We sell parts for small model aircraft and pocket robots online, and we want our own micro servo: a digital metal-gear servo with 180 degrees of travel. It ships by post as a complete set, and most returns in this class are for stripped teeth, burnt motors or arms that don't suit the linkage.

1. Volume: 60,000 sets a year.
2. Frame: an opening 20.4 x 8.4 mm, with a 3.5 x 1 mm notch for the lead in the middle of one end. Two 1.7 mm tapping screws on the centre line, 24.3 mm apart.
3. Room: 32 mm along the frame (the arm's sweep aside), 16 mm below its top face, and 15 mm above it with an arm and its screw fitted.
4. Mass: 7.5 g at most with lead, without loose parts.
5. Output at 4.8 V: 0.07 N m at stall, 610 degrees a second with a light arm, 2.3 W at most. Nothing may break at 0.09 N m.
6. Duty: hold 0.23 kg on a rod 9.5 mm from the axis for as long as asked. A jammed control surface must not burn the motor.
7. Free play at the output: about 1 degree.
8. Supply 4.8 to 6 V; command pulses of 0.5 to 2.5 ms. Lead of at least 100 mm with a keyed three-pole plug, 1.25 mm pitch, ground in the middle. People pull plugs out by the lead.
9. Linkages of 0.7 mm wire: one rod, an opposed pair in tight or roomy places, four rods at right angles, or a rod at an odd angle. All screws included.
10. Outdoor use in dry or damp air and some dust; no rain.
11. It travels in a padded envelope and must survive a 1 m drop.
12. Price: 5.50 US dollars a set, ex works.

The maker builds small actuators. It has moulding, stamping, turning, milling, grinding, gear hobbing from module 0.3 up, die casting and electronics assembly, and suppliers for sintered and metal injection moulded parts, bearings, motors, springs and cable sets.

**Design reasoning**

**What the brief fixes**

1. The opening, less 0.2 mm all round, gives a case of 20 x 8 mm. The width governs the gears.
2. The held load is 0.23 kg x 9.81 x 9.5 mm = 21 N mm. Strength is worked at 0.09 N m.
3. A 6 x 12 mm coreless motor gives 0.56 N mm at stall on 4.8 V. Its 9.5 ohm winding and 0.7 ohm of bridge and shunt draw 4.8 / 10.2 = 0.47 A, or 2.3 W, and leave 0.52 N mm. If half is lost in the train, 70 / (0.52 x 0.5) = 269:1 is the least ratio.

**Fitting 281:1 into 8 mm**

4. Four meshes would need 4.1:1 each: 37 teeth on 9. At module 0.2 that wheel is 7.6 mm over its tips. With 0.2 mm of air a side, nothing remains for the walls. Five meshes do it with smaller wheels: 10:38, three times 9:30, then 15:30, which makes 281:1. The widest wheel is 6.24 mm and leaves walls of 0.64 mm.
5. The four compound gears share two upright pins, gears 1 and 3 on one and 2 and 4 on the other. The wheels overlap in four levels 0.85 mm apart. Only the last pinion rises higher, into a boss beside the output's tower.
6. The motor stands under the gear deck at the far end. Lying down it would take 12 of the 18.4 mm of floor and need a face gear. Upright, it sets the depth: 1.05 deck + 12 motor + 0.65 for tags and air + 0.8 floor = 14.5 mm below the frame face.
7. The potentiometer hangs under the deck on the output's own axis, so it reads the output and not a gear before it. The board lies flat beneath it, beside the motor.

**Teeth that don't strip**

8. At 0.09 N m the output wheel's teeth carry 90 / 3 = 30 N over 1.8 mm. Taking one tooth as a stub with the load on its tip, 6 x 30 x 0.36 / (1.8 x 0.3²) = 400 MPa. The third gear carries 90 / (2 x 3.33) plus a quarter for friction, 17 N mm, and pushes the fourth wheel with 17 / 0.9 = 19 N on 1.0 mm: 6 x 19 x 0.34 / (1.0 x 0.29²) = 460 MPa. Brass yields near 300 MPa, so these gears are steel. The motor's pinion carries under 1 N and is brass pinion wire, turned and reamed.
9. The maker hobs from module 0.3 up, where a 30-tooth wheel is 9 mm across and doesn't fit. Bought hobbed wheels pressed on pinions mean two pieces and a joint per gear, 240,000 times a year. For the price, each compound gear is one metal injection moulding in 16MnCr5, with cored and reamed bore, case-hardened.
10. Both meshes of the fourth gear push it the same way, 30 + 19 = 49 N on a 0.8 mm pin free over 5.05 mm. As a point load, 49 x 1.84 x 3.21 / 5.05 = 57 N mm, over a section modulus of 0.05 mm³, is 1,100 MPa. The pins are hardened bearing steel.

**Keeping the centres true**

11. At 0.04 mm over size the meshes still keep a contact ratio above 1.15. A case split along the shafts would put half of each seat in each moulding. I stack three mouldings instead, so that one deck holds all four axes, formed by ground core pins in one mould half. A lip with 0.02 mm a side locates the top cover.
12. The case is PBT-GF30. It hardly swells in damp air, where nylon would move the centres. Die-cast aluminium would add roughly 1.6 g and use up the mass allowance.

**Output, stops and arms**

13. The output shaft is one metal injection moulding in 420 stainless steel, hardened, with two ground journals: 3.97 mm in a bronze bush at the top of the tower and 2.38 mm in the deck. The lower one is slim because the fourth wheel passes 1.38 mm from the output's axis. A ball bearing with a 4 mm bore is 7 mm outside, which leaves about 0.4 mm of wall in the drafted 7.9 mm tower, and it costs more.
14. A nylon washer takes downward thrust and a collar under the bush takes upward thrust. The potentiometer carries neither.
15. A lug on the output meets two posts in the tower at 95 degrees either way. It bears on about 1 mm²: 90 / 2.7 / 1.04 = 32 MPa.
16. Five nylon horns cover the linkages: single, short double, long tapered double, cross and disc. Link holes are 0.8 mm, at radii of 7, 9.5 and 12 mm. The spline has 20 teeth and the disc 12 holes, so a rod's angle can be set in steps of 6 degrees. Horns are packed loose, so a drop doesn't lever on the gears.

**Jams, supply and lead**

17. The controller ends each pulse at 0.5 A. After 0.5 s over 0.2 A it falls to a mean of 0.2 A: 0.2² x 9.5 = 0.4 W in the winding. The held load needs about 0.14 A, so it isn't cut back.
18. The lead leaves the end face on the centre line, in line with the frame's notch. A tongue of the main case presses 0.2 mm into its insulation and takes the pull off the solder.

**Making**

- Case parts and horns: injection moulded, 0.5 degrees of draft on the case walls. Main case and bottom cover part at the lower seam, the top cover at the upper one.
- Compound gears: parted at the wheel's underside.
- Output shaft: moulded, then turned, tapped, hardened and ground.
- Bush: turned, knurled and reamed from phosphor bronze.
- Board: four layers, parts on both sides; the model has only the bare board, and the layout is still to be drawn.
- Bought: motor, potentiometer, pins, washer, screws, wires, plug and tie.

**Assembly and service**

1. Press the pinion on the motor and the bush into the top cover.
2. Press and glue the motor into the main case from below. Press in both pins and drop in the washer.
3. Drop on gears 1 to 4 in order, since each wheel overlaps the one before, then the output shaft. Grease, and fit the top cover.
4. With lead and potentiometer already soldered to the board, glue the potentiometer in at neutral.
5. Lay the board in its pocket, solder the motor's tags, lay the lead in its slot and close the bottom cover.
6. Drive four 1 x 17 screws from below into the top cover. Tie the lead and pack the set.

The same screws open the servo for new gears. Motor and potentiometer are glued and stay in.

**Check against the brief**

- Volume: moulds and moulded gears suit 60,000 a year.
- Frame: met; case 20 x 8 mm, holes 24.3 mm apart.
- Room: met; 28.6 mm long, 14.5 mm below and 13.2 mm above the frame face with horn and screw.
- Mass: 6 to 7 g by estimate; to be weighed.
- Stall torque: 0.52 x 281 x 0.5 = 73 N mm; the losses are assumed, to be tested.
- Speed: 36,900 rpm / 281 = 790 degrees a second without drag; 610 is an estimate, to be tested.
- Power: 4.8 x (0.47 + 0.01 for the controller) = 2.3 W, with no margin, and the 0.5 A limit would let a motor of lower resistance draw 2.4 W. That limit must come down to 0.46 A, which leaves about 72 N mm at stall; to be tested.
- Strength at 0.09 N m: by calculation the gears hold at 460 MPa (16MnCr5 yields above 600), the pins at 1,100 (hardened 100Cr6, above 1,700) and the stops at 32 (PBT-GF30 breaks near 120). The single horn reaches 45 MPa with the load in its outer hole, close to the yield of damp nylon; its arm must widen towards the hub, as the tapered horn's does, and then be tested.
- Holding and jams: the held load's 0.14 A is under the 0.2 A limit, and 0.4 W warms the winding by an estimated 50 K, to be compared with the motor maker's limit on a hot day. The controller's code is still to be written; to be tested.
- Free play: missed, at an estimated 1.5 to 1.8 degrees. The teeth give 0.8 of it; closer teeth would bind at the low end of the centres. Before release the centres and bore play of the last two meshes must be held closer, and their teeth then made thicker, which may raise the price. The model still lacks these closer fits and thicker teeth.
- Supply, command and plug: provided for; command response waits for the code.
- Lead: met, about 115 mm outside the case. Pull to be tested.
- Linkages and screws: met.
- Damp and dust: close seams and grease, no seals; to be tested.
- Drop: to be tested.
- Price: not costed; offers for motor, gears and board must be added up against 5.50 dollars. One-piece gears, the plain bush and the moulded case serve it.

Other trade-offs: the fits of bores and pins need a tuned mould. The stop posts reach 0.1 mm inside the bush's outer radius, so it scrapes past them as it is pressed in, and they undercut its seat in the mould. Before release the posts must be cut back beyond 2.4 mm radius, or the bush and its seat made less than 4.6 mm across. A hard twist of the horn by hand, say 0.24 N m, puts 85 MPa on the stops. In very dry air the horns grip the spline much harder than in normal room air; their fit must be tried on dried horns, and eased if hubs crack or won't go on by hand.

design.py (build123d, millimetres) builds the pieces and their assembly, and ends with product, the parts list, where each made piece names the folder of its shop programs. Its other words: bodies: what moves as one, the first standing still; joins: how the copies of a body hold; joints: a tree, each at 0 in the pose drawn; couples: gears, screws, belts and cables; cables: drawn only; order: each copy with the way it comes from, and how far; show: about six seconds of the product at work; beside: lies by the product; in_place: wound, tied or threaded where it sits; yearly: how many are made in a year; spec: the ratings, loads, sizes and flows of such a product; drives: what moves each axis; tools: tool points with their payload. Part 1 of 2:

FILE: design.py
"""Ultra-micro digital metal-gear servo, 180 degrees, with its five horns and three screws."""
from math import acos, cos, pi, radians, sin, tan

from build123d import *


# ---- Case. The three mouldings share one origin, the middle of the base.
CASE_L, CASE_W = 20, 8
CORNER_R, EDGE_R, BLEND_R = 0.5, 0.25, 0.25
LOWER_SEAM, UPPER_SEAM, SHOULDER = 6, 14.5, 19.3
WALL = 0.8  # thinner in the tower and beside the wheels
DRAFT = 0.5
SLIP, LIP_SLIP = 0.05, 0.02  # a side: at ribs and tongue, at the lip
END_PLAY = 0.15  # wherever a stack is shut in between two mouldings
LEAD_IN, INSIDE_R = 0.1, 0.2
LUG_SPAN, LUG_T, LUG_SIDE = 28.6, 1, 2.2  # over the tips, thickness, length of the straight side
LUG_HOLE, LUG_PITCH = 2, 24.3
TOWER_D, TOWER_TOP, TOWER_HOLE = 7.9, 23.3, 4.3
TOWER_WALL, TOWER_LIP = 0.7, 0.4
BOSS_D, BOSS_TOP = 5.9, 21.6
LONG_PIP_D, LONG_PIP_TOP = 1.9, 22.4
SHORT_PIP_D, SHORT_PIP_TOP, PIP_R = 1.7, 20.1, 0.5
GATE_MARK_AT, GATE_MARK_D, GATE_MARK_DEPTH, GATE_PIP_D, GATE_PIP_H = (3, -2.2), 2.2, 0.15, 0.7, 0.3
SCREW_X, SCREW_Y = 8.9, 2.85
SCREW_SEAT, SCREW_RECESS_D = 0.9, 2.2
SCREW_HOLE, SCREW_PILOT, SCREW_L = 1.1, 0.85, 17
SCREW_BOSS_D, HEAD_ROOF = 2.3, 0.4
DECK_T, SEAT_DEPTH, SEAT_WALL = 1.2, 2.6, 0.8  # gear deck, and the seats of motor and potentiometer under it
MOTOR_DECK_T, SEAT_CORNER = 1.05, 0.25
LIP_T, LIP_H, LIP_GAP = 0.6, 0.6, 4.8  # the lip is left out beside the first wheel
RIB_T, RIB_IN, LEDGE_XS = 0.6, 0.65, (-3.6, 0.9)  # ribs that hold the board
LEAD_D, LEAD_Z, SLOT_W, SLOT_DRAFT = 0.9, 1.95, 2.8, 3
LEAD_PINCH = 0.2  # the tongue presses so far into the insulation and takes the pull off the solder
CEILING = SHOULDER - WALL
DECK_UNDER, MOTOR_Z = UPPER_SEAM - DECK_T, UPPER_SEAM - MOTOR_DECK_T
ROOM_L, ROOM_W = CASE_L - 2 * WALL, CASE_W - 2 * WALL
CORNERS = [(i * SCREW_X, j * SCREW_Y) for i in (-1, 1) for j in (-1, 1)]

# ---- Gear train, 20 degree teeth, 281:1: module, teeth, profile shift, outside diameter, backlash
PINION_10 = (0.15, 10, 0.45, 1.93, 0)
WHEEL_38 = (0.15, 38, -0.45, 5.87, 0.035)
PINION_9 = (0.2, 9, 0.45, 2.35, 0)
WHEEL_30 = (0.2, 30, -0.45, 6.24, 0.035)
FOURTH_WHEEL = (*WHEEL_30[:4], 0.025)
PINION_15 = (0.2, 15, 0.5, 3.6, 0)
OUTPUT_WHEEL = (0.2, 30, -0.5, 6.2, 0.02)
PRESSURE_ANGLE, DEDENDUM, PINION_DEDENDUM = 20, 1.25, 1.45  # the pinions' deeper roots clear the wheels' tips at close centres
MESHES = [(PINION_10, WHEEL_38), (PINION_9, WHEEL_30), (PINION_9, WHEEL_30), (PINION_9, FOURTH_WHEEL), (PINION_15, OUTPUT_WHEEL)]
RATIOS = [wheel[1] / pinion[1] for pinion, wheel in MESHES]
CENTRES = [pinion[0] * (pinion[1] + wheel[1]) / 2 for pinion, wheel in MESHES]
OUTPUT_X = -5.9
LONG_PIN_X = OUTPUT_X + CENTRES[4]
SHORT_PIN_X = LONG_PIN_X + CENTRES[3]
MOTOR_X = SHORT_PIN_X + CENTRES[0]
# Ground core pins in one mould half form the four seats in the deck, and each centre distance is held to 0.02 either way.
# Bore play and run-out add 0.02; at 0.04 over size every mesh keeps a contact ratio over 1.15.
PIN_D, LONG_PIN_L, SHORT_PIN_L = 0.8, 8, 6
LONG_PIN_Z, SHORT_PIN_Z, PIN_BOSS_D, PIN_PAD_D, PIN_PAD_H = 13.8, 13.4, 2.4, 1.5, 0.1
PIN_SEAT, PIN_SOCKET, GEAR_BORE = 0.79, 0.8, 0.81  # pressed in the deck, pushed in the cover, running in the gears
WHEEL_T, LAST_WHEEL_T = 0.6, 1
WHEEL_GAP, TIP_GAP = 0.25, 0.2  # between two wheels that overlap, between a wheel and the case
FAST_GEAR_L, FOURTH_GEAR_L = 2 * (WHEEL_T + WHEEL_GAP), 3.2
MOTOR_PINION_L, MOTOR_PINION_BORE = 1.3, 0.785  # tight on the thinnest motor shaft
BREAK, TOOTH_LEAD_IN = 0.05, 0.15
GEAR_1_Z = UPPER_SEAM + PIN_PAD_H
GEAR_2_Z = GEAR_1_Z + WHEEL_T + WHEEL_GAP
GEAR_3_Z = GEAR_1_Z + FAST_GEAR_L
GEAR_4_Z = GEAR_2_Z + FAST_GEAR_L
THIRD_GEAR_L = CEILING - END_PLAY - GEAR_3_Z

SPLINE = (0.2, 20, -0.25, 3.9, 0.01)  # 20 teeth, 3.9 across, matched with the horns
SPLINE_ANGLE, SPLINE_TIP, SPLINE_CHAMFER = 30, 26, 0.3
FOOT_D, FOOT_BORE, FOOT_FLOOR = 2.38, 2.4, 0.6  # the lower journal, its bore in the deck, and the floor that takes the thrust
WASHER_D, WASHER_BORE, WASHER_T = 2.3, 1.4, 0.2
TANG_D, TANG_FLAT, TANG_L, TANG_FLAT_L, TANG_HOLE = 1.3, 0.4, 3, 2.2, 1.5  # the D end that turns the potentiometer
WASHER_Z = DECK_UNDER + FOOT_FLOOR
SHAFT_Z = WASHER_Z + WASHER_T
SHAFT_L = SPLINE_TIP - SHAFT_Z
SPLINE_FROM = TOWER_TOP - SHAFT_Z
OUTPUT_WHEEL_T, COLLAR_D, JOURNAL_D = 1.8, 4.4, 3.97  # the journal keeps its play when the bush closes in its seat
GEAR_FROM = GEAR_4_Z + LAST_WHEEL_T + WHEEL_GAP - SHAFT_Z
GEAR_TO = GEAR_FROM + OUTPUT_WHEEL_T
THREAD_D, THREAD_PITCH, THREAD_DEPTH, TAP_DRILL, TAP_DRILL_DEPTH = 1.6, 0.35, 2.8, 1.25, 3.4  # M1.6, depths
COUNTERSINK_D = 1.9
STOP_W, STOP_REACH = 1.2, 3.1  # the lug that meets the posts
TRAVEL, STOP_ANGLE, POST_SPAN, POST_GAP = 90, 95, 45, 0.1
BUSH_D, BUSH_BORE, BUSH_L, BUSH_SEAT = 4.8, 4, 1, 4.75  # the bush's outside is knurled
BUSH_Z = TOWER_TOP - TOWER_LIP - BUSH_L
COLLAR_TO = BUSH_Z - END_PLAY - SHAFT_Z

# ---- Motor, potentiometer and board
MOTOR_D, MOTOR_L, MOTOR_SHAFT_D, MOTOR_SHAFT_L, MOTOR_PLAY = 6, 12, 0.8, 2.4, 0.01
MOTOR_NOSE_D, MOTOR_NOSE_H, MOTOR_TAG_Y, MOTOR_TAG_DROP = 2.2, 0.6, 1, 0.4
MOTOR_PILOT, WAY_D = 2.19, 6.25  # the nose is pressed into the deck; the screw bosses stand back from motor and potentiometer
POT_D, POT_H, POT_SHAFT_D, POT_FLOAT, POT_GRIP = 6, 2.6, 2.6, 0.1, 0.02  # its hollow shaft floats in the body and grips the tang's flat
POT_TAB_W, POT_TAB_REACH, POT_PIN_X, POT_PIN_PITCH, POT_PIN_L, POT_FLOOR = 3, 3.9, 3.4, 1, 1, 0.3
GLUE_GAP = 0.1  # on the diameter
BOARD_Z, BOARD_L, BOARD_W, BOARD_T, BOARD_PARTS_H = 6.75, 10.3, 6, 0.8, 1.2
BOARD_GAP = 0.2  # all round its routed edge
POCKET_FROM = SCREW_BOSS_D / 2 - SCREW_X
POCKET_TO = POCKET_FROM + BOARD_L + 2 * BOARD_GAP
BOARD_X = (POCKET_FROM + POCKET_TO) / 2
MOTOR_OHMS, WIRE_D, HOLE_PITCH = 9.5, 0.4, 1.1
LEAD_PADS = [(-4.2, k * HOLE_PITCH) for k in (-1, 0, 1)]  # plated holes: supply, ground, command
POT_PADS = [(-3.1, k * HOLE_PITCH) for k in (-1, 0, 1)]  # plated holes: 3.3 V, wiper, ground
MOTOR_PADS = [(2.55, 1.1), (2.55, 2.1)]  # underneath

# ---- Horns, lying on their outer faces
HORN_HUB_D, HORN_H, HORN_T, HORN_ARM_W = 5.7, 3.3, 0.9, 3.2
HORN_SCREW_HOLE, HORN_LEAD_IN, LINK_HOLE, EJECTOR_D, MARK_DEPTH = 1.7, 0.3, 0.8, 2, 0.05
HORN_GRIP, HORN_GAP = 0.003, 0.02  # a thumb's push fit: tight on each flank of the spline, clear at tips and roots
LINK_RADII, EJECTOR_R = (7, 9.5, 12), 4.4
STRAIGHT_REACH, SINGLE_REACH, TAPERED_REACH, CROSS_REACH = 11.3, 13.8, 14, 9
DISC_D, DISC_HOLES, DISC_MARKS, DISC_MARK_R, DISC_MARK_TURN = 16.3, 12, 5, 5, -25

# ---- Loose screws, plug and tie
MOUNT_SCREW = (1.7, 6, 3, 1.2)  # thread, length, head diameter, head height
HORN_SCREW = (THREAD_D, 3, 2.8, 0.8)
PLUG_L, PLUG_W, PLUG_T, PLUG_PITCH = 7.2, 4, 2, 1.25
PLUG_NOSE_L, PLUG_NOSE_T, PLUG_WAY = 3, 1.5, 0.95
TIE_W, TIE_T, TIE_LOOP = 2.4, 0.3, (4.8, 3.6)

UP = (Align.CENTER, Align.CENTER, Align.MIN)
DOWN = (Align.CENTER, Align.CENTER, Align.MAX)


def level(z):
    return Plane.XY.offset(z)


def lean(height):
    """How far a drafted wall leans over that height."""
    return height * tan(radians(DRAFT))


def teeth(gear, angle=PRESSURE_ANGLE, thinner=0, grow=0):
    """The outline of an involute gear with a tooth on +x; grow moves tips and roots outward. Gears have round roots, the spline flat ones."""
    module, count, shift, outside, backlash = gear
    pitch_r = module * count / 2
    base_r = pitch_r * cos(radians(angle))
    dedendum = PINION_DEDENDUM if shift > 0 else DEDENDUM
    root_r, tip_r = pitch_r - module * (dedendum - shift) + grow, outside / 2 + grow
    thick = module * (pi / 2 + 2 * shift * tan(radians(angle))) - backlash - thinner

    def involute(a):
        return tan(a) - a

    def at(r, side, turn=0):
        half = thick / (2 * pitch_r) + involute(radians(angle)) - involute(acos(min(base_r / r, 1)))
        return r * cos(turn + side * half), r * sin(turn + side * half)

    foot_r = root_r if gear == SPLINE else max(base_r, root_r + module / 4)
    steps = 4 if foot_r == base_r else 2  # a flank that starts on the base circle takes two arcs
    radii = [foot_r + (tip_r - foot_r) * (k / steps) ** 1.4 for k in range(steps + 1)]
    with BuildLine(mode=Mode.PRIVATE) as tooth:
        for side in (-1, 1):
            for k in range(0, steps, 2):
                ThreePointArc(*[at(r, side) for r in radii[k:k + 3]])
        RadiusArc(at(tip_r, -1), at(tip_r, 1), -tip_r)
        ThreePointArc(at(foot_r, 1), at(root_r, 0, pi / count), at(foot_r, -1, 2 * pi / count))
    return Face(Wire([edge.rotate(Axis.Z, 360 * k / count) for k in range(count) for edge in tooth.edges()]))


def lathe_profile(points):
    """A half section (radius, height) to revolve about z."""
    with BuildSketch(Plane.XZ, mode=Mode.PRIVATE) as profile:
        with BuildLine():
            Polyline(*points, close=True)
        make_face()
    return profile.sketch


def ring_profile(bore, outside, length, inner_break=BREAK, outer_break=BREAK):
    r, big, i, o = bore / 2, outside / 2, inner_break, outer_break
    return lathe_profile([(r + i, 0), (big - o, 0), (big, o), (big, length - o), (big - o, length), (r + i, length), (r, length - i), (r, i)])


def tip_chamfer(d, top, size):
    """The half section of what a chamfer takes off the upper ends of teeth."""
    return lathe_profile([(d / 2 - size, top), (d / 2 + BREAK, top - size - BREAK), (d / 2 + BREAK, top)])


def foot_blend(d):
    """The rounded fillet at the foot of a drum that stands on z = 0."""
    with BuildPart(mode=Mode.PRIVATE) as blend:
        Cylinder(d / 2 + BLEND_R - BREAK, BLEND_R - BREAK, align=UP)
        with Locations((0, 0, BLEND_R)):
            Torus(d / 2 + BLEND_R - BREAK / 2, BLEND_R, mode=Mode.SUBTRACT)
    return blend.part


def side_ribs(xs, inner, outer):
    """A pair of ribs at each x, from inner to outer either side of the centre line."""
    with BuildSketch(mode=Mode.PRIVATE) as ribs:
        with Locations(*[(x, side * (inner + outer) / 2) for x in xs for side in (-1, 1)]):
            Rectangle(RIB_T, outer - inner)
    return ribs.sketch


def hollow(z, depth):
    """The drafted room of a case part, from its rim at z; a negative depth goes down."""
    with BuildPart(mode=Mode.PRIVATE) as room:
        with BuildSketch(level(z)):
            Rectangle(ROOM_L, ROOM_W)
        extrude(amount=abs(depth), dir=(0, 0, depth), taper=DRAFT)
        fillet(room.edges().group_by(Axis.Z)[-1 if depth > 0 else 0], INSIDE_R)
    return room.part


def screw_bosses(z, depth):
    """The drafted bosses in the corners of such a room; they run into its walls."""
    with BuildPart(mode=Mode.PRIVATE) as bosses:
        with BuildSketch(level(z)):
            with Locations(*CORNERS):
                Circle(SCREW_BOSS_D / 2)
            Rectangle(ROOM_L + WALL, ROOM_W + WALL, mode=Mode.INTERSECT)
        extrude(amount=abs(depth), dir=(0, 0, depth), taper=-DRAFT)
    return bosses.part


def cover_room(inset):
    """The inside of the top cover's rim, between the four screw bosses."""
    with BuildSketch(mode=Mode.PRIVATE) as room:
        Rectangle(ROOM_L - 2 * inset, ROOM_W - 2 * inset)
        with Locations(*CORNERS):
            Circle(SCREW_BOSS_D / 2 + inset, mode=Mode.SUBTRACT)
    return room.sketch


def lead_slot(inset):
    """The tapered slot for the lead, seen from the end of the case."""
    foot = LEAD_Z - LEAD_D / 2
    low, high = SLOT_W / 2 - inset, SLOT_W / 2 - inset + (LOWER_SEAM - foot) * tan(radians(SLOT_DRAFT))
    with BuildSketch(Plane.YZ.offset(-CASE_L / 2), mode=Mode.PRIVATE) as slot:
        Polygon((-low, foot), (low, foot), (high, LOWER_SEAM), (-high, LOWER_SEAM), align=None)
    return slot.sketch


# ---------------------------------------------------------------- case


def make_top_cover():
    with BuildPart() as cover:
        with BuildSketch(level(UPPER_SEAM)):
            RectangleRounded(CASE_L, CASE_W, CORNER_R)
        extrude(amount=SHOULDER - UPPER_SEAM, taper=DRAFT)
        fillet(cover.edges().group_by(Axis.Z)[-1], EDGE_R)
        # mounting lugs with arched ends
        with BuildSketch(level(UPPER_SEAM)):
            with BuildLine():
                x, y = CASE_L / 2 + LUG_SIDE, CASE_W / 2
                Line((-x, -y), (x, -y))
                ThreePointArc((x, -y), (LUG_SPAN / 2, 0), (x, y))
                Line((x, y), (-x, y))
                ThreePointArc((-x, y), (-LUG_SPAN / 2, 0), (-x, -y))
            make_face()
        extrude(amount=LUG_T, taper=DRAFT)
        with Locations((-LUG_PITCH / 2, 0, UPPER_SEAM), (LUG_PITCH / 2, 0, UPPER_SEAM)):
            Cylinder(LUG_HOLE / 2, LUG_T, align=UP, mode=Mode.SUBTRACT)
        # tower over the output gear, boss over the last pinion, and a domed pip over each gear pin
        for x, d, top, edge in ((OUTPUT_X, TOWER_D, TOWER_TOP, EDGE_R), (LONG_PIN_X, BOSS_D, BOSS_TOP, EDGE_R),
                                (LONG_PIN_X, LONG_PIP_D, LONG_PIP_TOP, PIP_R), (SHORT_PIN_X, SHORT_PIP_D, SHORT_PIP_TOP, PIP_R)):
            with BuildPart():
                with Locations((x, 0, CEILING)):
                    drum = Cone(d / 2, d / 2 - lean(top - CEILING), top - CEILING, align=UP)
                fillet(drum.edges().sort_by(Axis.Z)[-1], edge)
        # blends round the feet of tower and boss, as far as the shoulder is flat
        with BuildPart():
            for x, d in ((OUTPUT_X, TOWER_D), (LONG_PIN_X, BOSS_D)):
                with Locations((x, 0, SHOULDER)):
                    add(foot_blend(d))
            with Locations((0, 0, SHOULDER)):
                Box(CASE_L - 2 * (EDGE_R + BREAK), CASE_W - 2 * (EDGE_R + BREAK), BLEND_R, align=UP, mode=Mode.INTERSECT)
        # sunk gate mark with its pip
        with Locations((*GATE_MARK_AT, SHOULDER - GATE_MARK_DEPTH)):
            Cone(GATE_MARK_D / 2 - BREAK, GATE_MARK_D / 2, GATE_MARK_DEPTH, align=UP, mode=Mode.SUBTRACT)
            Cone(GATE_PIP_D / 2, GATE_PIP_D / 4, GATE_PIP_H, align=UP)
        # gear room with a screw boss in each corner
        high = CEILING - UPPER_SEAM
        add(hollow(UPPER_SEAM, high), mode=Mode.SUBTRACT)
        add(screw_bosses(UPPER_SEAM, high))
        with Locations(*[(x, y, UPPER_SEAM) for x, y in CORNERS]):
            Cylinder(SCREW_PILOT / 2, high, align=UP, mode=Mode.SUBTRACT)
            Cone(SCREW_HOLE / 2, SCREW_PILOT / 2, 2 * LEAD_IN, align=UP, mode=Mode.SUBTRACT)
        tower_r, boss_r, wheel_r = TOWER_D / 2 - TOWER_WALL, BOSS_D / 2 - WALL, WHEEL_30[3] / 2 + TIP_GAP
        # rooms in tower and boss, and hollows in the side walls for the wheels; the output gear passes the screw bosses
        for x, r, start, top in ((OUTPUT_X, tower_r, UPPER_SEAM, BUSH_Z), (LONG_PIN_X, boss_r, CEILING, BOSS_TOP - WALL),
                                 (LONG_PIN_X, wheel_r, UPPER_SEAM, CEILING), (SHORT_PIN_X, wheel_r, UPPER_SEAM, CEILING)):
            with Locations((x, 0, start)):
                Cone(r + lean(CEILING - start), r - lean(top - CEILING), top - start, align=UP, mode=Mode.SUBTRACT)
        # two posts that the output's lug meets
        post_z = SHAFT_Z + GEAR_TO + WHEEL_GAP
        with BuildSketch(level(post_z)) as posts:
            with Locations((OUTPUT_X, 0)):
                with BuildSketch(mode=Mode.PRIVATE) as post:
                    far = TOWER_D * Vector(cos(radians(POST_SPAN)), -sin(radians(POST_SPAN)))
                    Polygon((0, -STOP_W / 2), (far.X, far.Y), (TOWER_D, -STOP_W / 2), align=None)
                    Circle(tower_r + TOWER_WALL / 2, mode=Mode.INTERSECT)
                    Circle(COLLAR_D / 2 + POST_GAP, mode=Mode.SUBTRACT)
                add(post.sketch, rotation=180 - STOP_ANGLE)
            mirror(about=Plane.XZ)
        extrude(posts.sketch, amount=BUSH_Z - post_z, dir=(0, 0, 1))
        # seat of the bush, hole for the spline, and sockets of the gear pins
        with Locations((OUTPUT_X, 0, BUSH_Z)):
            Cylinder(BUSH_SEAT / 2, BUSH_L, align=UP, mode=Mode.SUBTRACT)
            Cylinder(TOWER_HOLE / 2, TOWER_TOP - BUSH_Z, align=UP, mode=Mode.SUBTRACT)
        long_mouth = GEAR_4_Z + FOURTH_GEAR_L + END_PLAY
        with Locations((LONG_PIN_X, 0, long_mouth)):
            Cylinder(LONG_PIP_D / 2, BOSS_TOP - WALL - long_mouth, align=UP)
        for x, mouth, end in ((LONG_PIN_X, long_mouth, LONG_PIN_Z + LONG_PIN_L), (SHORT_PIN_X, CEILING, SHORT_PIN_Z + SHORT_PIN_L)):
            with Locations((x, 0, mouth)):
                Cylinder(PIN_SOCKET / 2, end + END_PLAY - mouth, align=UP, mode=Mode.SUBTRACT)
                Cone(PIN_SOCKET / 2 + LEAD_IN, PIN_SOCKET / 2, LEAD_IN, align=UP, mode=Mode.SUBTRACT)
    return cover.part


def make_main_case():
    with BuildPart() as case:
        with BuildSketch(level(LOWER_SEAM)):
            RectangleRounded(CASE_L, CASE_W, CORNER_R)
        extrude(amount=UPPER_SEAM - LOWER_SEAM, taper=DRAFT)
        # room under the deck, deeper between the two seats
        seat_z = DECK_UNDER - SEAT_DEPTH
        high = seat_z - LOWER_SEAM
        with BuildSketch(level(LOWER_SEAM)):
            Rectangle(ROOM_L, ROOM_W)
        extrude(amount=high, taper=DRAFT, mode=Mode.SUBTRACT)
        left, right = OUTPUT_X + POT_D / 2, MOTOR_X - MOTOR_D / 2 + INSIDE_R
        with BuildSketch(level(seat_z)):
            with Locations(((left + right) / 2, 0)):
                RectangleRounded(right - left, ROOM_W - 2 * lean(high), INSIDE_R)
            for x, d in ((OUTPUT_X, POT_D), (MOTOR_X, MOTOR_D)):
                with Locations((x, 0)):
                    Circle(d / 2 + SEAT_WALL, mode=Mode.SUBTRACT)
        extrude(amount=SEAT_DEPTH, mode=Mode.SUBTRACT)
        add(screw_bosses(LOWER_SEAM, high))
        # the board's pocket: four ledges, two end stops and a chamfered mouth
        for xs, foot in ((LEDGE_XS, BOARD_Z + BOARD_T), ((POCKET_TO + RIB_T / 2,), LOWER_SEAM)):
            with BuildSketch(level(foot)):
                add(side_ribs(xs, ROOM_W / 2 - RIB_IN, (ROOM_W + WALL) / 2))
            extrude(amount=DECK_UNDER - foot, taper=-DRAFT)
        with BuildSketch(level(LOWER_SEAM)):
            with Locations((BOARD_X, 0)):
                Rectangle(POCKET_TO - POCKET_FROM + 2 * BOARD_GAP, ROOM_W + 2 * BOARD_GAP)
        extrude(amount=3 * BOARD_GAP, taper=30, mode=Mode.SUBTRACT)
        # tongue that closes the slot and pinches the lead
        with BuildPart():
            extrude(lead_slot(SLIP), amount=WALL, dir=(1, 0, 0))
            with BuildSketch(level(LOWER_SEAM)):
                with Locations((-(CASE_L - WALL) / 2, 0)):
                    Rectangle(WALL, CASE_W)
            extrude(amount=LOWER_SEAM - LEAD_Z - LEAD_D / 2 + LEAD_PINCH, dir=(0, 0, -1), taper=DRAFT, mode=Mode.INTERSECT)
        # the motor's way past the screw bosses, its seat, and the pilot for its nose
        way_r, seat_r, pilot_r = WAY_D / 2, (MOTOR_D + GLUE_GAP) / 2, MOTOR_PILOT / 2
        with BuildPart(mode=Mode.PRIVATE) as motor_seat:
            revolve(lathe_profile([(0, LOWER_SEAM), (way_r + lean(high), LOWER_SEAM), (way_r, seat_z), (seat_r, seat_z + SEAT_CORNER), (seat_r, MOTOR_Z - SEAT_CORNER),
                                   (seat_r - SEAT_CORNER, MOTOR_Z), (pilot_r + LEAD_IN, MOTOR_Z), (pilot_r, MOTOR_Z + LEAD_IN), (pilot_r, UPPER_SEAM), (0, UPPER_SEAM)]), Axis.Z)
        with Locations((SHORT_PIN_X, 0, DECK_UNDER)):
            Cylinder(PIN_BOSS_D / 2, DECK_UNDER - SHORT_PIN_Z + WALL, align=DOWN)
        with Locations((MOTOR_X, 0)):
            add(motor_seat.part, mode=Mode.SUBTRACT)
        # the potentiometer's way and its seat, with a key slot for its tab
        with Locations((OUTPUT_X, 0, seat_z)):
            Cone(way_r + lean(high), way_r, high, align=DOWN, mode=Mode.SUBTRACT)
            Cone(way_r, (POT_D + GLUE_GAP) / 2, SEAT_CORNER, align=UP, mode=Mode.SUBTRACT)
        with BuildSketch(level(seat_z)):
            with Locations((OUTPUT_X, 0)):
                Circle((POT_D + GLUE_GAP) / 2)
                Rectangle(POT_TAB_REACH, POT_TAB_W + GLUE_GAP, align=(Align.MIN, Align.CENTER))
        extrude(amount=SEAT_DEPTH, mode=Mode.SUBTRACT)
        # lip that locates the top cover
        with BuildSketch(level(UPPER_SEAM)):
            add(cover_room(LIP_SLIP))
            add(cover_room(LIP_SLIP + LIP_T), mode=Mode.SUBTRACT)
            with Locations((SHORT_PIN_X, 0)):
                Rectangle(LIP_GAP, CASE_W, mode=Mode.SUBTRACT)
        extrude(amount=LIP_H)
        chamfer(case.edges().group_by(Axis.Z)[-1], 1.5 * LEAD_IN)
        # bosses of the output's foot and the long pin, tied by a rib and cut back for the first wheel
        boss_top = GEAR_2_Z - TIP_GAP
        with BuildSketch(level(UPPER_SEAM)):
            with Locations((OUTPUT_X, 0)):
                Circle(FOOT_BORE / 2 + WALL)
                Rectangle(CENTRES[4], WALL, align=(Align.MIN, Align.CENTER))
            with Locations((LONG_PIN_X, 0)):
                Circle(PIN_BOSS_D / 2)
            with Locations((SHORT_PIN_X, 0)):
                Circle(WHEEL_38[3] / 2 + TIP_GAP, mode=Mode.SUBTRACT)
        extrude(amount=boss_top - UPPER_SEAM)
        # bearing of the output's foot; its floor keeps the thrust off the potentiometer
        with Locations((OUTPUT_X, 0, boss_top)):
            Cylinder(FOOT_BORE / 2, boss_top - WASHER_Z, align=DOWN, mode=Mode.SUBTRACT)
            Cone(FOOT_BORE / 2, FOOT_BORE / 2 + LEAD_IN, LEAD_IN, align=DOWN, mode=Mode.SUBTRACT)
            Cylinder(TANG_HOLE / 2, boss_top - DECK_UNDER, align=DOWN, mode=Mode.SUBTRACT)
        # round seats of the gear pins, each in a pad that its gear stands on
        for x, mouth, end in ((LONG_PIN_X, GEAR_2_Z, LONG_PIN_Z), (SHORT_PIN_X, GEAR_1_Z, SHORT_PIN_Z)):
            with Locations((x, 0, mouth)):
                Cylinder(PIN_PAD_D / 2, mouth - UPPER_SEAM, align=DOWN)
                Cylinder(PIN_SEAT / 2, mouth - end, align=DOWN, mode=Mode.SUBTRACT)
                Cone(PIN_SEAT / 2, PIN_SEAT / 2 + LEAD_IN, LEAD_IN, align=DOWN, mode=Mode.SUBTRACT)
        with Locations(*[(x, y, LOWER_SEAM) for x, y in CORNERS]):
            Cylinder(SCREW_HOLE / 2, UPPER_SEAM - LOWER_SEAM, align=UP, mode=Mode.SUBTRACT)
    return case.part


def make_bottom_cover():
    with BuildPart() as cover:
        with BuildSketch(level(LOWER_SEAM)):
            RectangleRounded(CASE_L, CASE_W, CORNER_R)
        extrude(amount=LOWER_SEAM, dir=(0, 0, -1), taper=DRAFT)
        fillet(cover.edges().group_by(Axis.Z)[0], EDGE_R)
        # room with screw bosses
        deep = LOWER_SEAM - WALL
        add(hollow(LOWER_SEAM, -deep), mode=Mode.SUBTRACT)
        add(screw_bosses(LOWER_SEAM, -deep))
        with BuildSketch(level(WALL)):
            with Locations(*CORNERS):
                Circle(SCREW_RECESS_D / 2 + WALL)
            Rectangle(ROOM_L, ROOM_W, mode=Mode.INTERSECT)
        extrude(amount=SCREW_SEAT + HEAD_ROOF - WALL)  # roofs over the screw heads; they end just under the motor's rim
        # the bosses stand back from the motor
        roof = SCREW_SEAT + HEAD_ROOF
        with Locations((MOTOR_X, 0, roof)):
            Cone(WAY_D / 2, WAY_D / 2 + lean(LOWER_SEAM - roof), LOWER_SEAM - roof, align=UP, mode=Mode.SUBTRACT)
        # four ribs whose chamfered tips enter the corners of the board's pocket: they locate the cover and shut the board in
        xs, inner = (POCKET_FROM + SLIP + RIB_T / 2, POCKET_TO - SLIP - RIB_T / 2), ROOM_W / 2 - RIB_IN
        with BuildSketch(level(LOWER_SEAM)):
            add(side_ribs((POCKET_FROM, *xs), inner, (ROOM_W + WALL) / 2))
        extrude(amount=deep, dir=(0, 0, -1), taper=-DRAFT)
        with BuildSketch(level(LOWER_SEAM)):
            add(side_ribs(xs, inner, ROOM_W / 2 - SLIP))
        extrude(amount=BOARD_Z - END_PLAY - LOWER_SEAM)
        chamfer(cover.edges().group_by(Axis.Z)[-1], LEAD_IN)
        # open corners for the screw heads
        with BuildSketch():
            for x, y in CORNERS:
                with Locations((x + x / SCREW_X * SCREW_RECESS_D / 2, y + y / SCREW_Y * SCREW_RECESS_D / 2)):
                    RectangleRounded(2 * SCREW_RECESS_D, 2 * SCREW_RECESS_D, SCREW_RECESS_D / 2)
        extrude(amount=SCREW_SEAT, mode=Mode.SUBTRACT)
        with Locations(*CORNERS):
            Cylinder(SCREW_HOLE / 2, LOWER_SEAM, align=UP, mode=Mode.SUBTRACT)
        extrude(lead_slot(0), amount=WALL + LEAD_IN, dir=(1, 0, 0), mode=Mode.SUBTRACT)
    return cover.part


# ---------------------------------------------------------------- gear train


def compound_gear(wheel, wheel_t, pinion, length):
    """A wheel with its pinion on top."""
    with BuildPart() as gear:
        with BuildSketch():
            add(teeth(wheel))
        extrude(amount=wheel_t)
        with BuildSketch(level(wheel_t)):
            add(teeth(pinion))
        extrude(amount=length - wheel_t)
        revolve(tip_chamfer(pinion[3], length, TOOTH_LEAD_IN), Axis.Z, mode=Mode.SUBTRACT)
        Cylinder(GEAR_BORE / 2, length, align=UP, mode=Mode.SUBTRACT)
        Cone(GEAR_BORE / 2 + LEAD_IN, GEAR_BORE / 2, LEAD_IN, align=UP, mode=Mode.SUBTRACT)
    return gear.part


def make_first_gear():
    return compound_gear(WHEEL_38, WHEEL_T, PINION_9, FAST_GEAR_L)


def make_second_gear():
    return compound_gear(WHEEL_30, WHEEL_T, PINION_9, FAST_GEAR_L)


def make_third_gear():
    return compound_gear(WHEEL_30, WHEEL_T, PINION_9, THIRD_GEAR_L)


def make_fourth_gear():
    return compound_gear(FOURTH_WHEEL, LAST_WHEEL_T, PINION_15, FOURTH_GEAR_L)


def make_motor_pinion():
    with BuildPart() as pinion:
        with BuildSketch():
            add(teeth(PINION_10))
        extrude(amount=MOTOR_PINION_L)
        Cylinder(MOTOR_PINION_BORE / 2, MOTOR_PINION_L, align=UP, mode=Mode.SUBTRACT)
        Cone(MOTOR_PINION_BORE / 2 + LEAD_IN, MOTOR_PINION_BORE / 2, LEAD_IN, align=UP, mode=Mode.SUBTRACT)
    return pinion.part


def d_section(d, flat):
    with BuildSketch(mode=Mode.PRIVATE) as section:
        Circle(d / 2)
        with Locations((flat + d / 2, 0)):
            Rectangle(d, d, mode=Mode.SUBTRACT)
    return section.sketch


def make_output_shaft():
    point = 0.3  # a drill's point is 0.3 of its diameter long
    with BuildPart() as shaft:
        # tang with a flat, chamfered all round
        with BuildSketch(level(-TANG_L)):
            add(d_section(TANG_D, TANG_FLAT))
        extrude(amount=TANG_FLAT_L)
        chamfer(shaft.edges().group_by(Axis.Z)[0], 2 * LEAD_IN)
        Cylinder(TANG_D / 2, TANG_L - TANG_FLAT_L, align=DOWN)
        # lower journal, collar under the bush and upper journal
        revolve(lathe_profile([(0, 0), (FOOT_D / 2 - LEAD_IN, 0), (FOOT_D / 2, LEAD_IN), (FOOT_D / 2, GEAR_FROM), (COLLAR_D / 2, GEAR_FROM),
                               (COLLAR_D / 2, COLLAR_TO), (JOURNAL_D / 2, COLLAR_TO), (JOURNAL_D / 2, SPLINE_FROM), (0, SPLINE_FROM)]), Axis.Z)
        with BuildSketch(level(GEAR_FROM)):
            add(teeth(OUTPUT_WHEEL))
        extrude(amount=OUTPUT_WHEEL_T)
        # stop lug, over the teeth that never mesh
        with BuildSketch(level(GEAR_TO)):
            Rectangle(STOP_REACH, STOP_W, align=(Align.MAX, Align.CENTER))
            Circle(STOP_REACH, mode=Mode.INTERSECT)
        extrude(amount=COLLAR_TO - GEAR_TO)
        with BuildSketch(level(SPLINE_FROM)):
            add(teeth(SPLINE, SPLINE_ANGLE))
        extrude(amount=SHAFT_L - SPLINE_FROM)
        revolve(tip_chamfer(SPLINE[3], SHAFT_L, SPLINE_CHAMFER), Axis.Z, mode=Mode.SUBTRACT)
        # M1.6 hole for the horn screw
        sink = (COUNTERSINK_D - THREAD_D) / 2
        revolve(lathe_profile([(0, SHAFT_L), (COUNTERSINK_D / 2, SHAFT_L), (THREAD_D / 2, SHAFT_L - sink), (THREAD_D / 2, SHAFT_L - THREAD_DEPTH), (TAP_DRILL / 2, SHAFT_L - THREAD_DEPTH),
                               (TAP_DRILL / 2, SHAFT_L - TAP_DRILL_DEPTH), (0, SHAFT_L - TAP_DRILL_DEPTH - point * TAP_DRILL)]), Axis.Z, mode=Mode.SUBTRACT)
    return shaft.part


def make_bush():
    with BuildPart() as bush:
        revolve(ring_profile(BUSH_BORE, BUSH_D, BUSH_L, LEAD_IN, LEAD_IN), Axis.Z)
    return bush.part


# ---------------------------------------------------------------- horns


def horn(plan, holes, marks):
    """A flat arm or disc with a splined hub, link holes, and the marks of the ejector pins."""
    with BuildPart() as part:
        extrude(plan, amount=HORN_T)
        Cone(HORN_HUB_D / 2, HORN_HUB_D / 2 - lean(HORN_H), HORN_H, align=UP)
        fillet(part.edges().sort_by(Axis.Z)[-1], INSIDE_R)
        # blend at the root of the hub, as far as the arms reach
        with BuildPart():
            with Locations((0, 0, HORN_T)):
                blend_r = HORN_HUB_D / 2 + INSIDE_R - BREAK
                Cone(blend_r, blend_r - INSIDE_R, INSIDE_R, align=UP)
            extrude(plan, amount=HORN_H, mode=Mode.INTERSECT)
        with BuildSketch(level(HORN_T)):
            add(teeth(SPLINE, SPLINE_ANGLE, thinner=2 * HORN_GRIP, grow=HORN_GAP))
        extrude(amount=HORN_H - HORN_T, mode=Mode.SUBTRACT)
        with Locations((0, 0, HORN_H)):
            Cone(SPLINE[3] / 2 - HORN_LEAD_IN, SPLINE[3] / 2 + BREAK, HORN_LEAD_IN, align=DOWN, mode=Mode.SUBTRACT)
        with BuildSketch():
            Circle(HORN_SCREW_HOLE / 2)
            with Locations(*holes):
                Circle(LINK_HOLE / 2)
        extrude(amount=HORN_T, mode=Mode.SUBTRACT)
        with BuildSketch(level(HORN_T)):
            with Locations(*marks):
                Circle(EJECTOR_D / 2)
        extrude(amount=-MARK_DEPTH, mode=Mode.SUBTRACT)
    return part.part


def spokes(radii, count, start=0):
    return [(r * cos(radians(start + 360 * k / count)), r * sin(radians(start + 360 * k / count))) for r in radii for k in range(count)]


def make_straight_horn():
    with BuildSketch() as plan:
        SlotOverall(2 * STRAIGHT_REACH, HORN_ARM_W)
    return horn(plan.sketch, spokes(LINK_RADII[:2], 2), spokes([EJECTOR_R], 2))


def make_single_horn():
    with BuildSketch() as plan:
        with Locations((SINGLE_REACH / 2, 0)):
            SlotOverall(SINGLE_REACH, HORN_ARM_W)
    return horn(plan.sketch, spokes(LINK_RADII, 1), spokes([EJECTOR_R], 1))


def make_tapered_horn():
    big, small = HORN_HUB_D / 2, HORN_ARM_W / 2
    tip = TAPERED_REACH - small
    touch = acos((big - small) / tip)  # where the straight flanks touch hub and tip
    with BuildSketch() as plan:
        with BuildLine():
            root, end = Vector(big * cos(touch), big * sin(touch)), Vector(tip + small * cos(touch), small * sin(touch))
            ThreePointArc((-root.X, root.Y), (0, big), root)
            Line(root, end)
            ThreePointArc(end, (TAPERED_REACH, 0), (end.X, -end.Y))
            Line((end.X, -end.Y), (root.X, -root.Y))
            ThreePointArc((root.X, -root.Y), (0, -big), -root)
            Line(-root, -end)
            ThreePointArc(-end, (-TAPERED_REACH, 0), (-end.X, end.Y))
            Line((-end.X, end.Y), (-root.X, root.Y))
        make_face()
    return horn(plan.sketch, spokes(LINK_RADII, 2), spokes([EJECTOR_R], 2))


def make_cross_horn():
    with BuildSketch() as plan:
        SlotOverall(2 * CROSS_REACH, HORN_ARM_W)
        SlotOverall(2 * CROSS_REACH, HORN_ARM_W, rotation=90)
    return horn(plan.sketch, spokes(LINK_RADII[:1], 4), spokes([EJECTOR_R], 4))


def make_disc_horn():
    with BuildSketch() as plan:
        Circle(DISC_D / 2)
    return horn(plan.sketch, spokes(LINK_RADII[:1], DISC_HOLES), spokes([DISC_MARK_R], DISC_MARKS, DISC_MARK_TURN))


# ---------------------------------------------------------------- bought parts


def pan_screw(d, length, head_d, head_h, point):
    """A cross-recessed pan head screw; point is the length of its tip's cone."""
    with BuildPart() as screw:
        Cylinder(head_d / 2, head_h, align=UP)
        fillet(screw.edges().sort_by(Axis.Z)[-1], 0.45 * head_h)
        revolve(lathe_profile([(0, 0), (d / 2, 0), (d / 2, point - length), (max(d / 2 - point, 0.1 * d), -length), (0, -length)]), Axis.Z)
        with BuildSketch(level(head_h)):
            Rectangle(0.5 * head_d, 0.12 * head_d)
            Rectangle(0.12 * head_d, 0.5 * head_d)
        extrude(amount=-0.6 * head_h, mode=Mode.SUBTRACT)
    return screw.part


def make_case_screw():
    return pan_screw(1, SCREW_L, 1.9, 0.8, 0.8)


def make_mounting_screw():
    return pan_screw(*MOUNT_SCREW, 1)


def make_horn_screw():
    return pan_screw(*HORN_SCREW, 0.15)


def gear_pin(length):
    with BuildPart() as pin:
        Cylinder(PIN_D / 2, length, align=UP)
        chamfer(pin.edges().filter_by(GeomType.CIRCLE), LEAD_IN)
    return pin.part


def make_long_pin():
    return gear_pin(LONG_PIN_L)


def make_short_pin():
    return gear_pin(SHORT_PIN_L)


def make_thrust_washer():
    with BuildPart() as washer:
        Cylinder(WASHER_D / 2, WASHER_T, align=UP)
        Hole(WASHER_BORE / 2)
    return washer.part


def make_motor_can():
    """Front face on z = 0, with the bearing's nose above it and two solder tags on the rear cap."""
    with BuildPart() as can:
        Cylinder(MOTOR_D / 2, MOTOR_L, align=DOWN)
        fillet(can.edges().sort_by(Axis.Z)[-1], 0.4)
        Cylinder(MOTOR_NOSE_D / 2, MOTOR_NOSE_H, align=UP)
        chamfer(can.edges().sort_by(Axis.Z)[-1], BREAK)
        with Locations((0, 0, -MOTOR_L)):
            Cylinder(MOTOR_D / 2 - 0.5, 0.3, align=UP, mode=Mode.SUBTRACT)
        with Locations((0, -MOTOR_TAG_Y, -MOTOR_L - MOTOR_TAG_DROP), (0, MOTOR_TAG_Y, -MOTOR_L - MOTOR_TAG_DROP)):
            Box(0.2, 0.7, MOTOR_TAG_DROP + 0.3, align=UP)
        with Locations((0, 0, MOTOR_NOSE_H)):
            Cylinder((MOTOR_SHAFT_D + MOTOR_PLAY) / 2, MOTOR_L - 1.4, align=DOWN, mode=Mode.SUBTRACT)
    return can.part


def make_motor_shaft():
    with BuildPart() as shaft:
        with Locations((0, 0, MOTOR_SHAFT_L)):
            Cylinder(MOTOR_SHAFT_D / 2, MOTOR_SHAFT_L + MOTOR_L - 2.1, align=DOWN)
        chamfer(shaft.edges().sort_by(Axis.Z)[-1], LEAD_IN)
    return shaft.part


def make_potentiometer_body():
    """Mounting face on z = 0; the tab carries the three terminals."""
    with BuildPart() as body:
        with BuildSketch():
            Circle(POT_D / 2)
            with Locations((POT_TAB_REACH / 2, 0)):
                Rectangle(POT_TAB_REACH, POT_TAB_W)
        extrude(amount=-POT_H)
        chamfer(body.edges().group_by(Axis.Z)[-1], 2 * LEAD_IN)
        Cylinder((POT_SHAFT_D + POT_FLOAT) / 2, POT_H - POT_FLOOR, align=DOWN, mode=Mode.SUBTRACT)
        Cylinder(TANG_HOLE / 2, POT_H, align=DOWN, mode=Mode.SUBTRACT)
        with Locations(*[(POT_PIN_X, k * POT_PIN_PITCH, -POT_H) for k in (-1, 0, 1)]):
            Box(0.2, 0.5, POT_PIN_L, align=DOWN)
    return body.part


def make_potentiometer_shaft():
    """The hollow shaft that carries the wiper; its D hole has a funnel at the top."""
    with BuildPart() as shaft:
        with BuildSketch(level(-END_PLAY)):
            Circle(POT_SHAFT_D / 2)
            add(d_section(TANG_D, TANG_FLAT - POT_GRIP), mode=Mode.SUBTRACT)
        extrude(amount=END_PLAY + POT_FLOOR - POT_H)
        chamfer(shaft.faces().sort_by(Axis.Z)[-1].inner_wires()[0].edges(), 2 * LEAD_IN)
    return shaft.part


def make_control_board():
    with BuildPart() as board:
        Box(BOARD_L, BOARD_W, BOARD_T, align=UP)
    return board.part


def make_plug():
    """The wires enter at x = 0; a key rib on the nose keeps it from going in upside down."""
    with BuildPart() as plug:
        grip = PLUG_L - PLUG_NOSE_L
        with Locations((grip / 2, 0, 0)):
            Box(grip, PLUG_W, PLUG_T)
        with Locations((PLUG_L / 2, 0, 0)):
            Box(PLUG_L, PLUG_W - 0.2, PLUG_NOSE_T)
        chamfer(plug.edges().group_by(Axis.X)[-1], 0.2)
        with Locations((PLUG_L / 2, 0, PLUG_NOSE_T / 2)):
            Box(PLUG_L - 1, 0.8, 0.5, align=UP)
        with Locations(*[(0, k * PLUG_PITCH, 0) for k in (-1, 0, 1)]):
            Box(2 * (PLUG_L - 0.6), PLUG_WAY, PLUG_WAY, mode=Mode.SUBTRACT)
            Box(2 * PLUG_L, 0.5, 0.5, mode=Mode.SUBTRACT)
    return plug.part


def make_contact():
    """A plain box socket, from the wire's end at x = 0."""
    with BuildPart() as contact:
        with BuildSketch(Plane.YZ):
            RectangleRounded(PLUG_WAY, PLUG_WAY, 0.2)
            Rectangle(PLUG_WAY - 0.3, PLUG_WAY - 0.3, mode=Mode.SUBTRACT)
        extrude(amount=PLUG_L - 2.6)
    return contact.part


def make_twist_tie():
    """One turn round the bundle, which runs along y, a twisted knot at its side, and two flat ends."""
    wide, high = TIE_LOOP
    knot = Vector(-wide / 2 - 0.3, 0, high / 2 - 0.3)
    with BuildPart() as tie:
        with BuildSketch(Plane.XZ):
            RectangleRounded(wide + 2 * TIE_T, high + 2 * TIE_T, 0.8 + TIE_T)
            RectangleRounded(wide, high, 0.8, mode=Mode.SUBTRACT)
        extrude(amount=TIE_W / 2, both=True)
        with BuildSketch(Plane(knot, z_dir=(0, 1, 0))) as twist:
            Ellipse(0.75, 0.55)
        add(Solid.extrude_linear_with_rotation(twist.sketch.face(), knot, (0, 3.2, 0), 270))
        for turn, rise, length in ((11, 6, 9), (-10, 3, 12)):
            with Locations(Location(knot + (0, 2.8, 0), (rise, 0, turn))):
                with BuildSketch(mode=Mode.PRIVATE) as end:
                    Polygon((-0.3, 0), (0.3, 0), (TIE_W / 2 - 0.3, 2), (TIE_W / 2 - 0.3, length), (0.3 - TIE_W / 2, length), (0.3 - TIE_W / 2, 2), align=None)
                add(extrude(end.sketch, amount=TIE_T, mode=Mode.PRIVATE))
    return tie.part


# ---------------------------------------------------------------- places

PLUG_PLACE = Location((-18.1, -0.7, 5)) * Rotation(0, 0, -66) * Rotation(25, 0, 0)
TIE_PLACE = Location((-20.8, 10.6, 4.1), (0, 0, 0))
GEAR_2_TURN = 180 / PINION_9[1]
GEAR_1_TURN = -GEAR_2_TURN * RATIOS[1]
MOTOR_TURN = 180 / PINION_10[1] - GEAR_1_TURN * RATIOS[0]


def on_head(x, y, screw):
    return Location((x, y, screw[3]), (180, 0, 0))

if __name__ == "__main__":
    case_screw, mounting_screw, contact = make_case_screw(), make_mounting_screw(), make_contact()
    assembly = Compound(children=[
        Location() * make_main_case(),  # Main case-1
        Location() * make_top_cover(),  # Top cover-1
        Location() * make_bottom_cover(),  # Bottom cover-1
        *[Location((x, y, SCREW_SEAT), (180, 0, 0)) * case_screw for x, y in CORNERS],  # Case screw
        Location((MOTOR_X, 0, MOTOR_Z)) * make_motor_can(),  # Motor can-1
        Location((MOTOR_X, 0, MOTOR_Z)) * make_motor_shaft(),  # Motor shaft-1
        Location((MOTOR_X, 0, UPPER_SEAM), (0, 0, MOTOR_TURN)) * make_motor_pinion(),  # Motor pinion-1
        Location((SHORT_PIN_X, 0, SHORT_PIN_Z)) * make_short_pin(),  # Short pin-1
        Location((LONG_PIN_X, 0, LONG_PIN_Z)) * make_long_pin(),  # Long pin-1
        Location((SHORT_PIN_X, 0, GEAR_1_Z), (0, 0, GEAR_1_TURN)) * make_first_gear(),  # First gear-1
        Location((LONG_PIN_X, 0, GEAR_2_Z), (0, 0, GEAR_2_TURN)) * make_second_gear(),  # Second gear-1
        Location((SHORT_PIN_X, 0, GEAR_3_Z)) * make_third_gear(),  # Third gear-1
        Location((LONG_PIN_X, 0, GEAR_4_Z)) * make_fourth_gear(),  # Fourth gear-1
        Location((OUTPUT_X, 0, SHAFT_Z)) * make_output_shaft(),  # Output shaft-1
        Location((OUTPUT_X, 0, BUSH_Z)) * make_bush(),  # Bush-1
        Location((OUTPUT_X, 0, WASHER_Z)) * make_thrust_washer(),  # Thrust washer-1
        Location((OUTPUT_X, 0, DECK_UNDER)) * make_potentiometer_body(),  # Potentiometer body-1
        Location((OUTPUT_X, 0, DECK_UNDER)) * make_potentiometer_shaft(),  # Potentiometer shaft-1
        Location((BOARD_X, 0, BOARD_Z)) * make_control_board(),  # Control board-1
        PLUG_PLACE * make_plug(),  # Plug-1
        *[PLUG_PLACE * Location((2, k * PLUG_PITCH, 0)) * contact for k in (-1, 0, 1)],  # Contact
        TIE_PLACE * make_twist_tie(),  # Twist tie-1
        Location((-17, -20.5, 0), (0, 0, -61)) * make_straight_horn(),  # Straight horn-1
        Location((-7.9, -20.1, 0), (0, 0, -55)) * make_single_horn(),  # Single horn-1
        Location((7.6, -20, 0), (0, 0, 20)) * make_disc_horn(),  # Disc horn-1
        Location((22.2, -18.3, 0), (0, 0, -61.5)) * make_tapered_horn(),  # Tapered horn-1
        Location((36.6, -18, 0), (0, 0, 12)) * make_cross_horn(),  # Cross horn-1
        *[on_head(x, y, MOUNT_SCREW) * mounting_screw for x, y in ((22.8, 0), (37.8, -2.7))],  # Mounting screw
        on_head(31.5, -1.3, HORN_SCREW) * make_horn_screw(),  # Horn screw-1
    ])

# ---------------------------------------------------------------- wiring

# The folded lead: points of its middle wire, and the way from there to the red wire.
LEAD_PATH = [
    ((-CASE_L / 2, 0, LEAD_Z), (-1, 0, 0), (0, -1, 0)),
    ((-12.3, -0.1, 1.9), (-1, 0.1, 0.05), (-0.1, -0.7, 0.7)),
    ((-15.2, 1.7, 2.9), (-0.7, 0.8, 0.3), (-0.3, -0.5, 0.8)),
    ((-17.9, 6.2, 3.8), (-0.4, 1, 0.15), (-0.3, -0.1, 1)),
    ((-19.3, 10.6, 4.1), (-0.1, 1, 0), (0, 0, 1)),
    ((-19.3, 16, 4.5), (0, 1, 0.05), (-0.8, 0, 0.6)),
    ((-19.2, 22.5, 5), (-0.05, 1, 0), (-0.8, 0, 0.6)),
    ((-21.8, 26.4, 4.7), (-1, 0, 0), (0, -0.3, 1)),
    ((-24.5, 21.5, 4.6), (0, -1, 0), (0, 0, 1)),
    ((-22.3, 10.6, 4.1), (0, -1, 0), (0, 0, 1)),
    ((-22.6, 0.3, 3.1), (0, -1, 0), (0, 0, 1)),
    ((-21.2, -2.2, 3.1), (1, -0.1, 0), (0, 0, 1)),
    ((-19.9, 0.5, 3.1), (0, 1, 0), (0, 0, 1)),
    ((-21.3, 10.6, 4.1), (0, 1, 0), (0, 0, 1)),
    ((-23.2, 20.5, 4.3), (0, 1, 0), (0, 0, 1)),
    ((-21.9, 23.5, 4.3), (1, 0, 0), (0, 0, 1)),
    ((-20.7, 20.5, 4.3), (0, -1, 0), (0, 0, 1)),
    ((-20.3, 10.6, 4.1), (0, -1, 0), (0, 0, 1)),
    ((-19.8, 4.4, 4.7), (0.15, -1, 0.1), (0, 0, 1)),
]


def lead_wire(k, colour):
    """k is 1 for the red wire, 0 for the brown and -1 for the orange."""
    x, y, bend_r = BOARD_X + LEAD_PADS[1 - k][0], LEAD_PADS[1 - k][1], 3 * LEAD_D
    way = [((x, y, BOARD_Z), (0, 0, -1)), ((x, y, LEAD_Z + bend_r), (0, 0, -1)), ((x - bend_r, -k * LEAD_D, LEAD_Z), (-1, 0, 0))]
    way += [(Vector(at) + Vector(across).normalized() * k * LEAD_D, heading) for at, heading, across in LEAD_PATH]
    way += [((PLUG_PLACE * Location((x, k * PLUG_PITCH, 0))).position, Plane(PLUG_PLACE).x_dir) for x in (0, 2)]
    return {"d": LEAD_D, "finish": f"{colour} plastic", "through": [["case", list(at), list(heading)] for at, heading in way]}


def motor_wire(side, colour):
    """It drops to the floor and runs along it, which leaves slack for soldering it to the motor's tag."""
    pad = Vector(BOARD_X + MOTOR_PADS[side > 0][0], MOTOR_PADS[side > 0][1], BOARD_Z)
    tag = Vector(MOTOR_X - LEAD_IN, side * MOTOR_TAG_Y, MOTOR_Z - MOTOR_L - MOTOR_TAG_DROP + LEAD_IN)
    bend_r = 4 * WIRE_D
    way = [(tag, (-1, 0, 0)), ((pad.X + bend_r, pad.Y, tag.Z), (-1, 0, 0)), ((pad.X, pad.Y, tag.Z + bend_r), (0, 0, 1)), (pad, (0, 0, 1))]
    return {"d": WIRE_D, "finish": f"{colour} plastic", "through": [["case", list(at), list(heading)] for at, heading in way]}


def sensor_wire(k, colour):
    """k is 0 for the wiper. A loop of slack lets the board hang outside while the potentiometer goes in."""
    tag = Vector(OUTPUT_X + POT_PIN_X + LEAD_IN, k * POT_PIN_PITCH, DECK_UNDER - POT_H - POT_PIN_L + WIRE_D)
    pad = Vector(BOARD_X + POT_PADS[k + 1][0], POT_PADS[k + 1][1], BOARD_Z + BOARD_T)
    bend_r, loop_x = 3 * WIRE_D, tag.X + 3
    run_z = pad.Z + BOARD_PARTS_H + WIRE_D
    way = [(tag, (1, 0, 0)), ((loop_x, tag.Y, run_z + 2 * bend_r), (1, 0, 0)), ((loop_x + bend_r, tag.Y, run_z + bend_r), (0, 0, -1)),
           ((loop_x, tag.Y, run_z), (-1, 0, 0)), ((pad.X + run_z - pad.Z, pad.Y, run_z), (-1, 0, 0)), (pad, (0, 0, -1))]
    return {"d": WIRE_D, "finish": f"{colour} plastic", "through": [["case", list(at), list(heading)] for at, heading in way]}


def hinge(name, x, **more):
    return {"name": name, "type": "hinge", "on": "case", "moves": name, "at": [x, 0, UPPER_SEAM], "axis": [0, 0, 1], **more}


ABOVE, BELOW = {"from": [0, 0, 1], "travel": 14}, {"from": [0, 0, -1], "travel": 20}
MOTOR = f"coreless servo motor 6 x 12 for 4.8 to 6 V, shaft 0.8 x 2.4, {MOTOR_OHMS} ohm, solder tags; at 4.8 V 36900 rpm and 0.56 N mm at stall"
POTENTIOMETER = "servo potentiometer 6 mm, 5k linear, 220 degrees, hollow shaft with a 1.3 D hole"
PLUG = "keyed plug, 3 poles at 1.25 pitch, 1 A, with its crimp contacts"
CASE_RESIN = {"material": "PBT-GF30", "finish": "#262626 plastic"}
HORN_NYLON = {"material": "PA6", "finish": "#f0e6d8 plastic"}
BRASS = {"material": "brass C360", "finish": "brass"}
STEEL = {"material": "case-hardening steel 16MnCr5", "finish": "steel"}
HARD_PIN = {"material": "bearing steel 100Cr6", "finish": "steel"}
PLATED = {"material": "steel", "finish": "nickel"}
SPARES = ["Straight horn-1", "Single horn-1", "Disc horn-1", "Tapered horn-1", "Cross horn-1", "Mounting screw-1", "Mounting screw-2", "Horn screw-1"]

product = {
    "name": "Ultra-micro digital metal-gear servo with horns and screws",
    "yearly": 60000,
    "pieces": {
        "Main case": {"folder": "main_case", **CASE_RESIN},
        "Top cover": {"folder": "top_cover", **CASE_RESIN},
        "Bottom cover": {"folder": "bottom_cover", **CASE_RESIN},
        "Motor pinion": {"folder": "motor_pinion", **BRASS},
        "First gear": {"folder": "first_gear", **STEEL},
        "Second gear": {"folder": "second_gear", **STEEL},
        "Third gear": {"folder": "third_gear", **STEEL},
        "Fourth gear": {"folder": "fourth_gear", **STEEL},
        "Output shaft": {"folder": "output_shaft", "material": "stainless steel 420", "finish": "stainless steel"},
        "Bush": {"folder": "bush", "material": "phosphor bronze", "finish": "bronze"},
        "Control board": {"folder": "control_board", "material": "FR4", "finish": "green plastic"},
        "Straight horn": {"folder": "straight_horn", **HORN_NYLON},
        "Single horn": {"folder": "single_horn", **HORN_NYLON},
        "Disc horn": {"folder": "disc_horn", **HORN_NYLON},
        "Tapered horn": {"folder": "tapered_horn", **HORN_NYLON},
        "Cross horn": {"folder": "cross_horn", **HORN_NYLON},
        "Motor can": {"bought": MOTOR, "material": "steel, nickel plated", "finish": "nickel", "grams": 1.28},
        "Motor shaft": {"bought": MOTOR, "material": "stainless steel", "finish": "steel", "grams": 0.07},
        "Potentiometer body": {"bought": POTENTIOMETER, "material": "PBT", "finish": "green plastic", "grams": 0.2},
        "Potentiometer shaft": {"bought": POTENTIOMETER, "material": "acetal (POM)", "finish": "white plastic", "grams": 0.07},
        "Long pin": {"bought": "pin 0.8 h5 x 8, hardened and ground", **HARD_PIN},
        "Short pin": {"bought": "pin 0.8 h5 x 6, hardened and ground", **HARD_PIN},
        "Thrust washer": {"bought": "nylon washer 1.4 x 2.3 x 0.2", "material": "PA6", "finish": "white plastic"},
        "Case screw": {"bought": "TAPPING 1x17", "finish": "nickel"},
        "Mounting screw": {"bought": "miniature pan head tapping screw 1.7 x 6, head 3", **PLATED,
                           "threads": [{"male": True, "d": MOUNT_SCREW[0], "pitch": -0.6, "from": [0, 0, 0], "to": [0, 0, -MOUNT_SCREW[1]]}]},
        "Horn screw": {"bought": "miniature pan head screw M1.6 x 3, head 2.8", **PLATED,
                       "threads": [{"male": True, "d": THREAD_D, "pitch": THREAD_PITCH, "from": [0, 0, 0], "to": [0, 0, -HORN_SCREW[1]]}]},
        "Plug": {"bought": PLUG, "material": "PA66", "finish": "#f4ecdc plastic", "grams": 0.06},
        "Contact": {"bought": PLUG, "material": "phosphor bronze", "finish": "tin", "grams": 0.015},
        "Twist tie": {"bought": "twist tie, plastic-coated wire", "material": "PET", "finish": "#dcdad4 plastic", "grams": 0.08},
    },
    "bodies": {
        "case": ["Main case-1"],
        "output": ["Output shaft-1", "Potentiometer shaft-1"],
        "gear 4": ["Fourth gear-1"],
        "gear 3": ["Third gear-1"],
        "gear 2": ["Second gear-1"],
        "gear 1": ["First gear-1"],
        "rotor": ["Motor shaft-1", "Motor pinion-1"],
    },
    # The potentiometer's shaft is keyed on the tang and slides off it. Bush and pins are also shut in at both ends.
    "joins": [
        ["Motor pinion-1", "Motor shaft-1", "press"],
        ["Bush-1", "Top cover-1", "press"],
        ["Long pin-1", "Main case-1", "press"],
        ["Short pin-1", "Main case-1", "press"],
        ["Motor can-1", "Main case-1", "glue"],
        ["Potentiometer body-1", "Main case-1", "glue"],
    ],
    "joints": [
        hinge("output", OUTPUT_X, range=[-TRAVEL, TRAVEL]),
        hinge("gear 4", LONG_PIN_X), hinge("gear 3", SHORT_PIN_X), hinge("gear 2", LONG_PIN_X), hinge("gear 1", SHORT_PIN_X), hinge("rotor", MOTOR_X),
    ],
    "couples": [
        {"follows": "gear 4", "drive": "output", "ratio": -RATIOS[4], "between": ["Fourth gear-1", "Output shaft-1"]},
        {"follows": "gear 3", "drive": "gear 4", "ratio": -RATIOS[3], "between": ["Third gear-1", "Fourth gear-1"]},
        {"follows": "gear 2", "drive": "gear 3", "ratio": -RATIOS[2], "between": ["Second gear-1", "Third gear-1"]},
        {"follows": "gear 1", "drive": "gear 2", "ratio": -RATIOS[1], "between": ["First gear-1", "Second gear-1"]},
        {"follows": "rotor", "drive": "gear 1", "ratio": -RATIOS[0], "between": ["Motor pinion-1", "First gear-1"]},
    ],
    # At 4.8 V, less the drop in bridge and shunt (0.7 ohm): 0.52 N mm x 281 x 0.5 for the whole train = 0.07 N m at stall.
    # Unloaded, 36900 rpm / 281 = 790 degrees a second; the train's drag and a light horn leave 610.
    # The range is the controller's; the lug meets its posts 5 degrees further on.
    "drives": [{"joint": "output", "by": ["Motor can-1", "Motor shaft-1"], "rated": 0.023, "peak": 0.07, "speed": 610, "brake": False}],
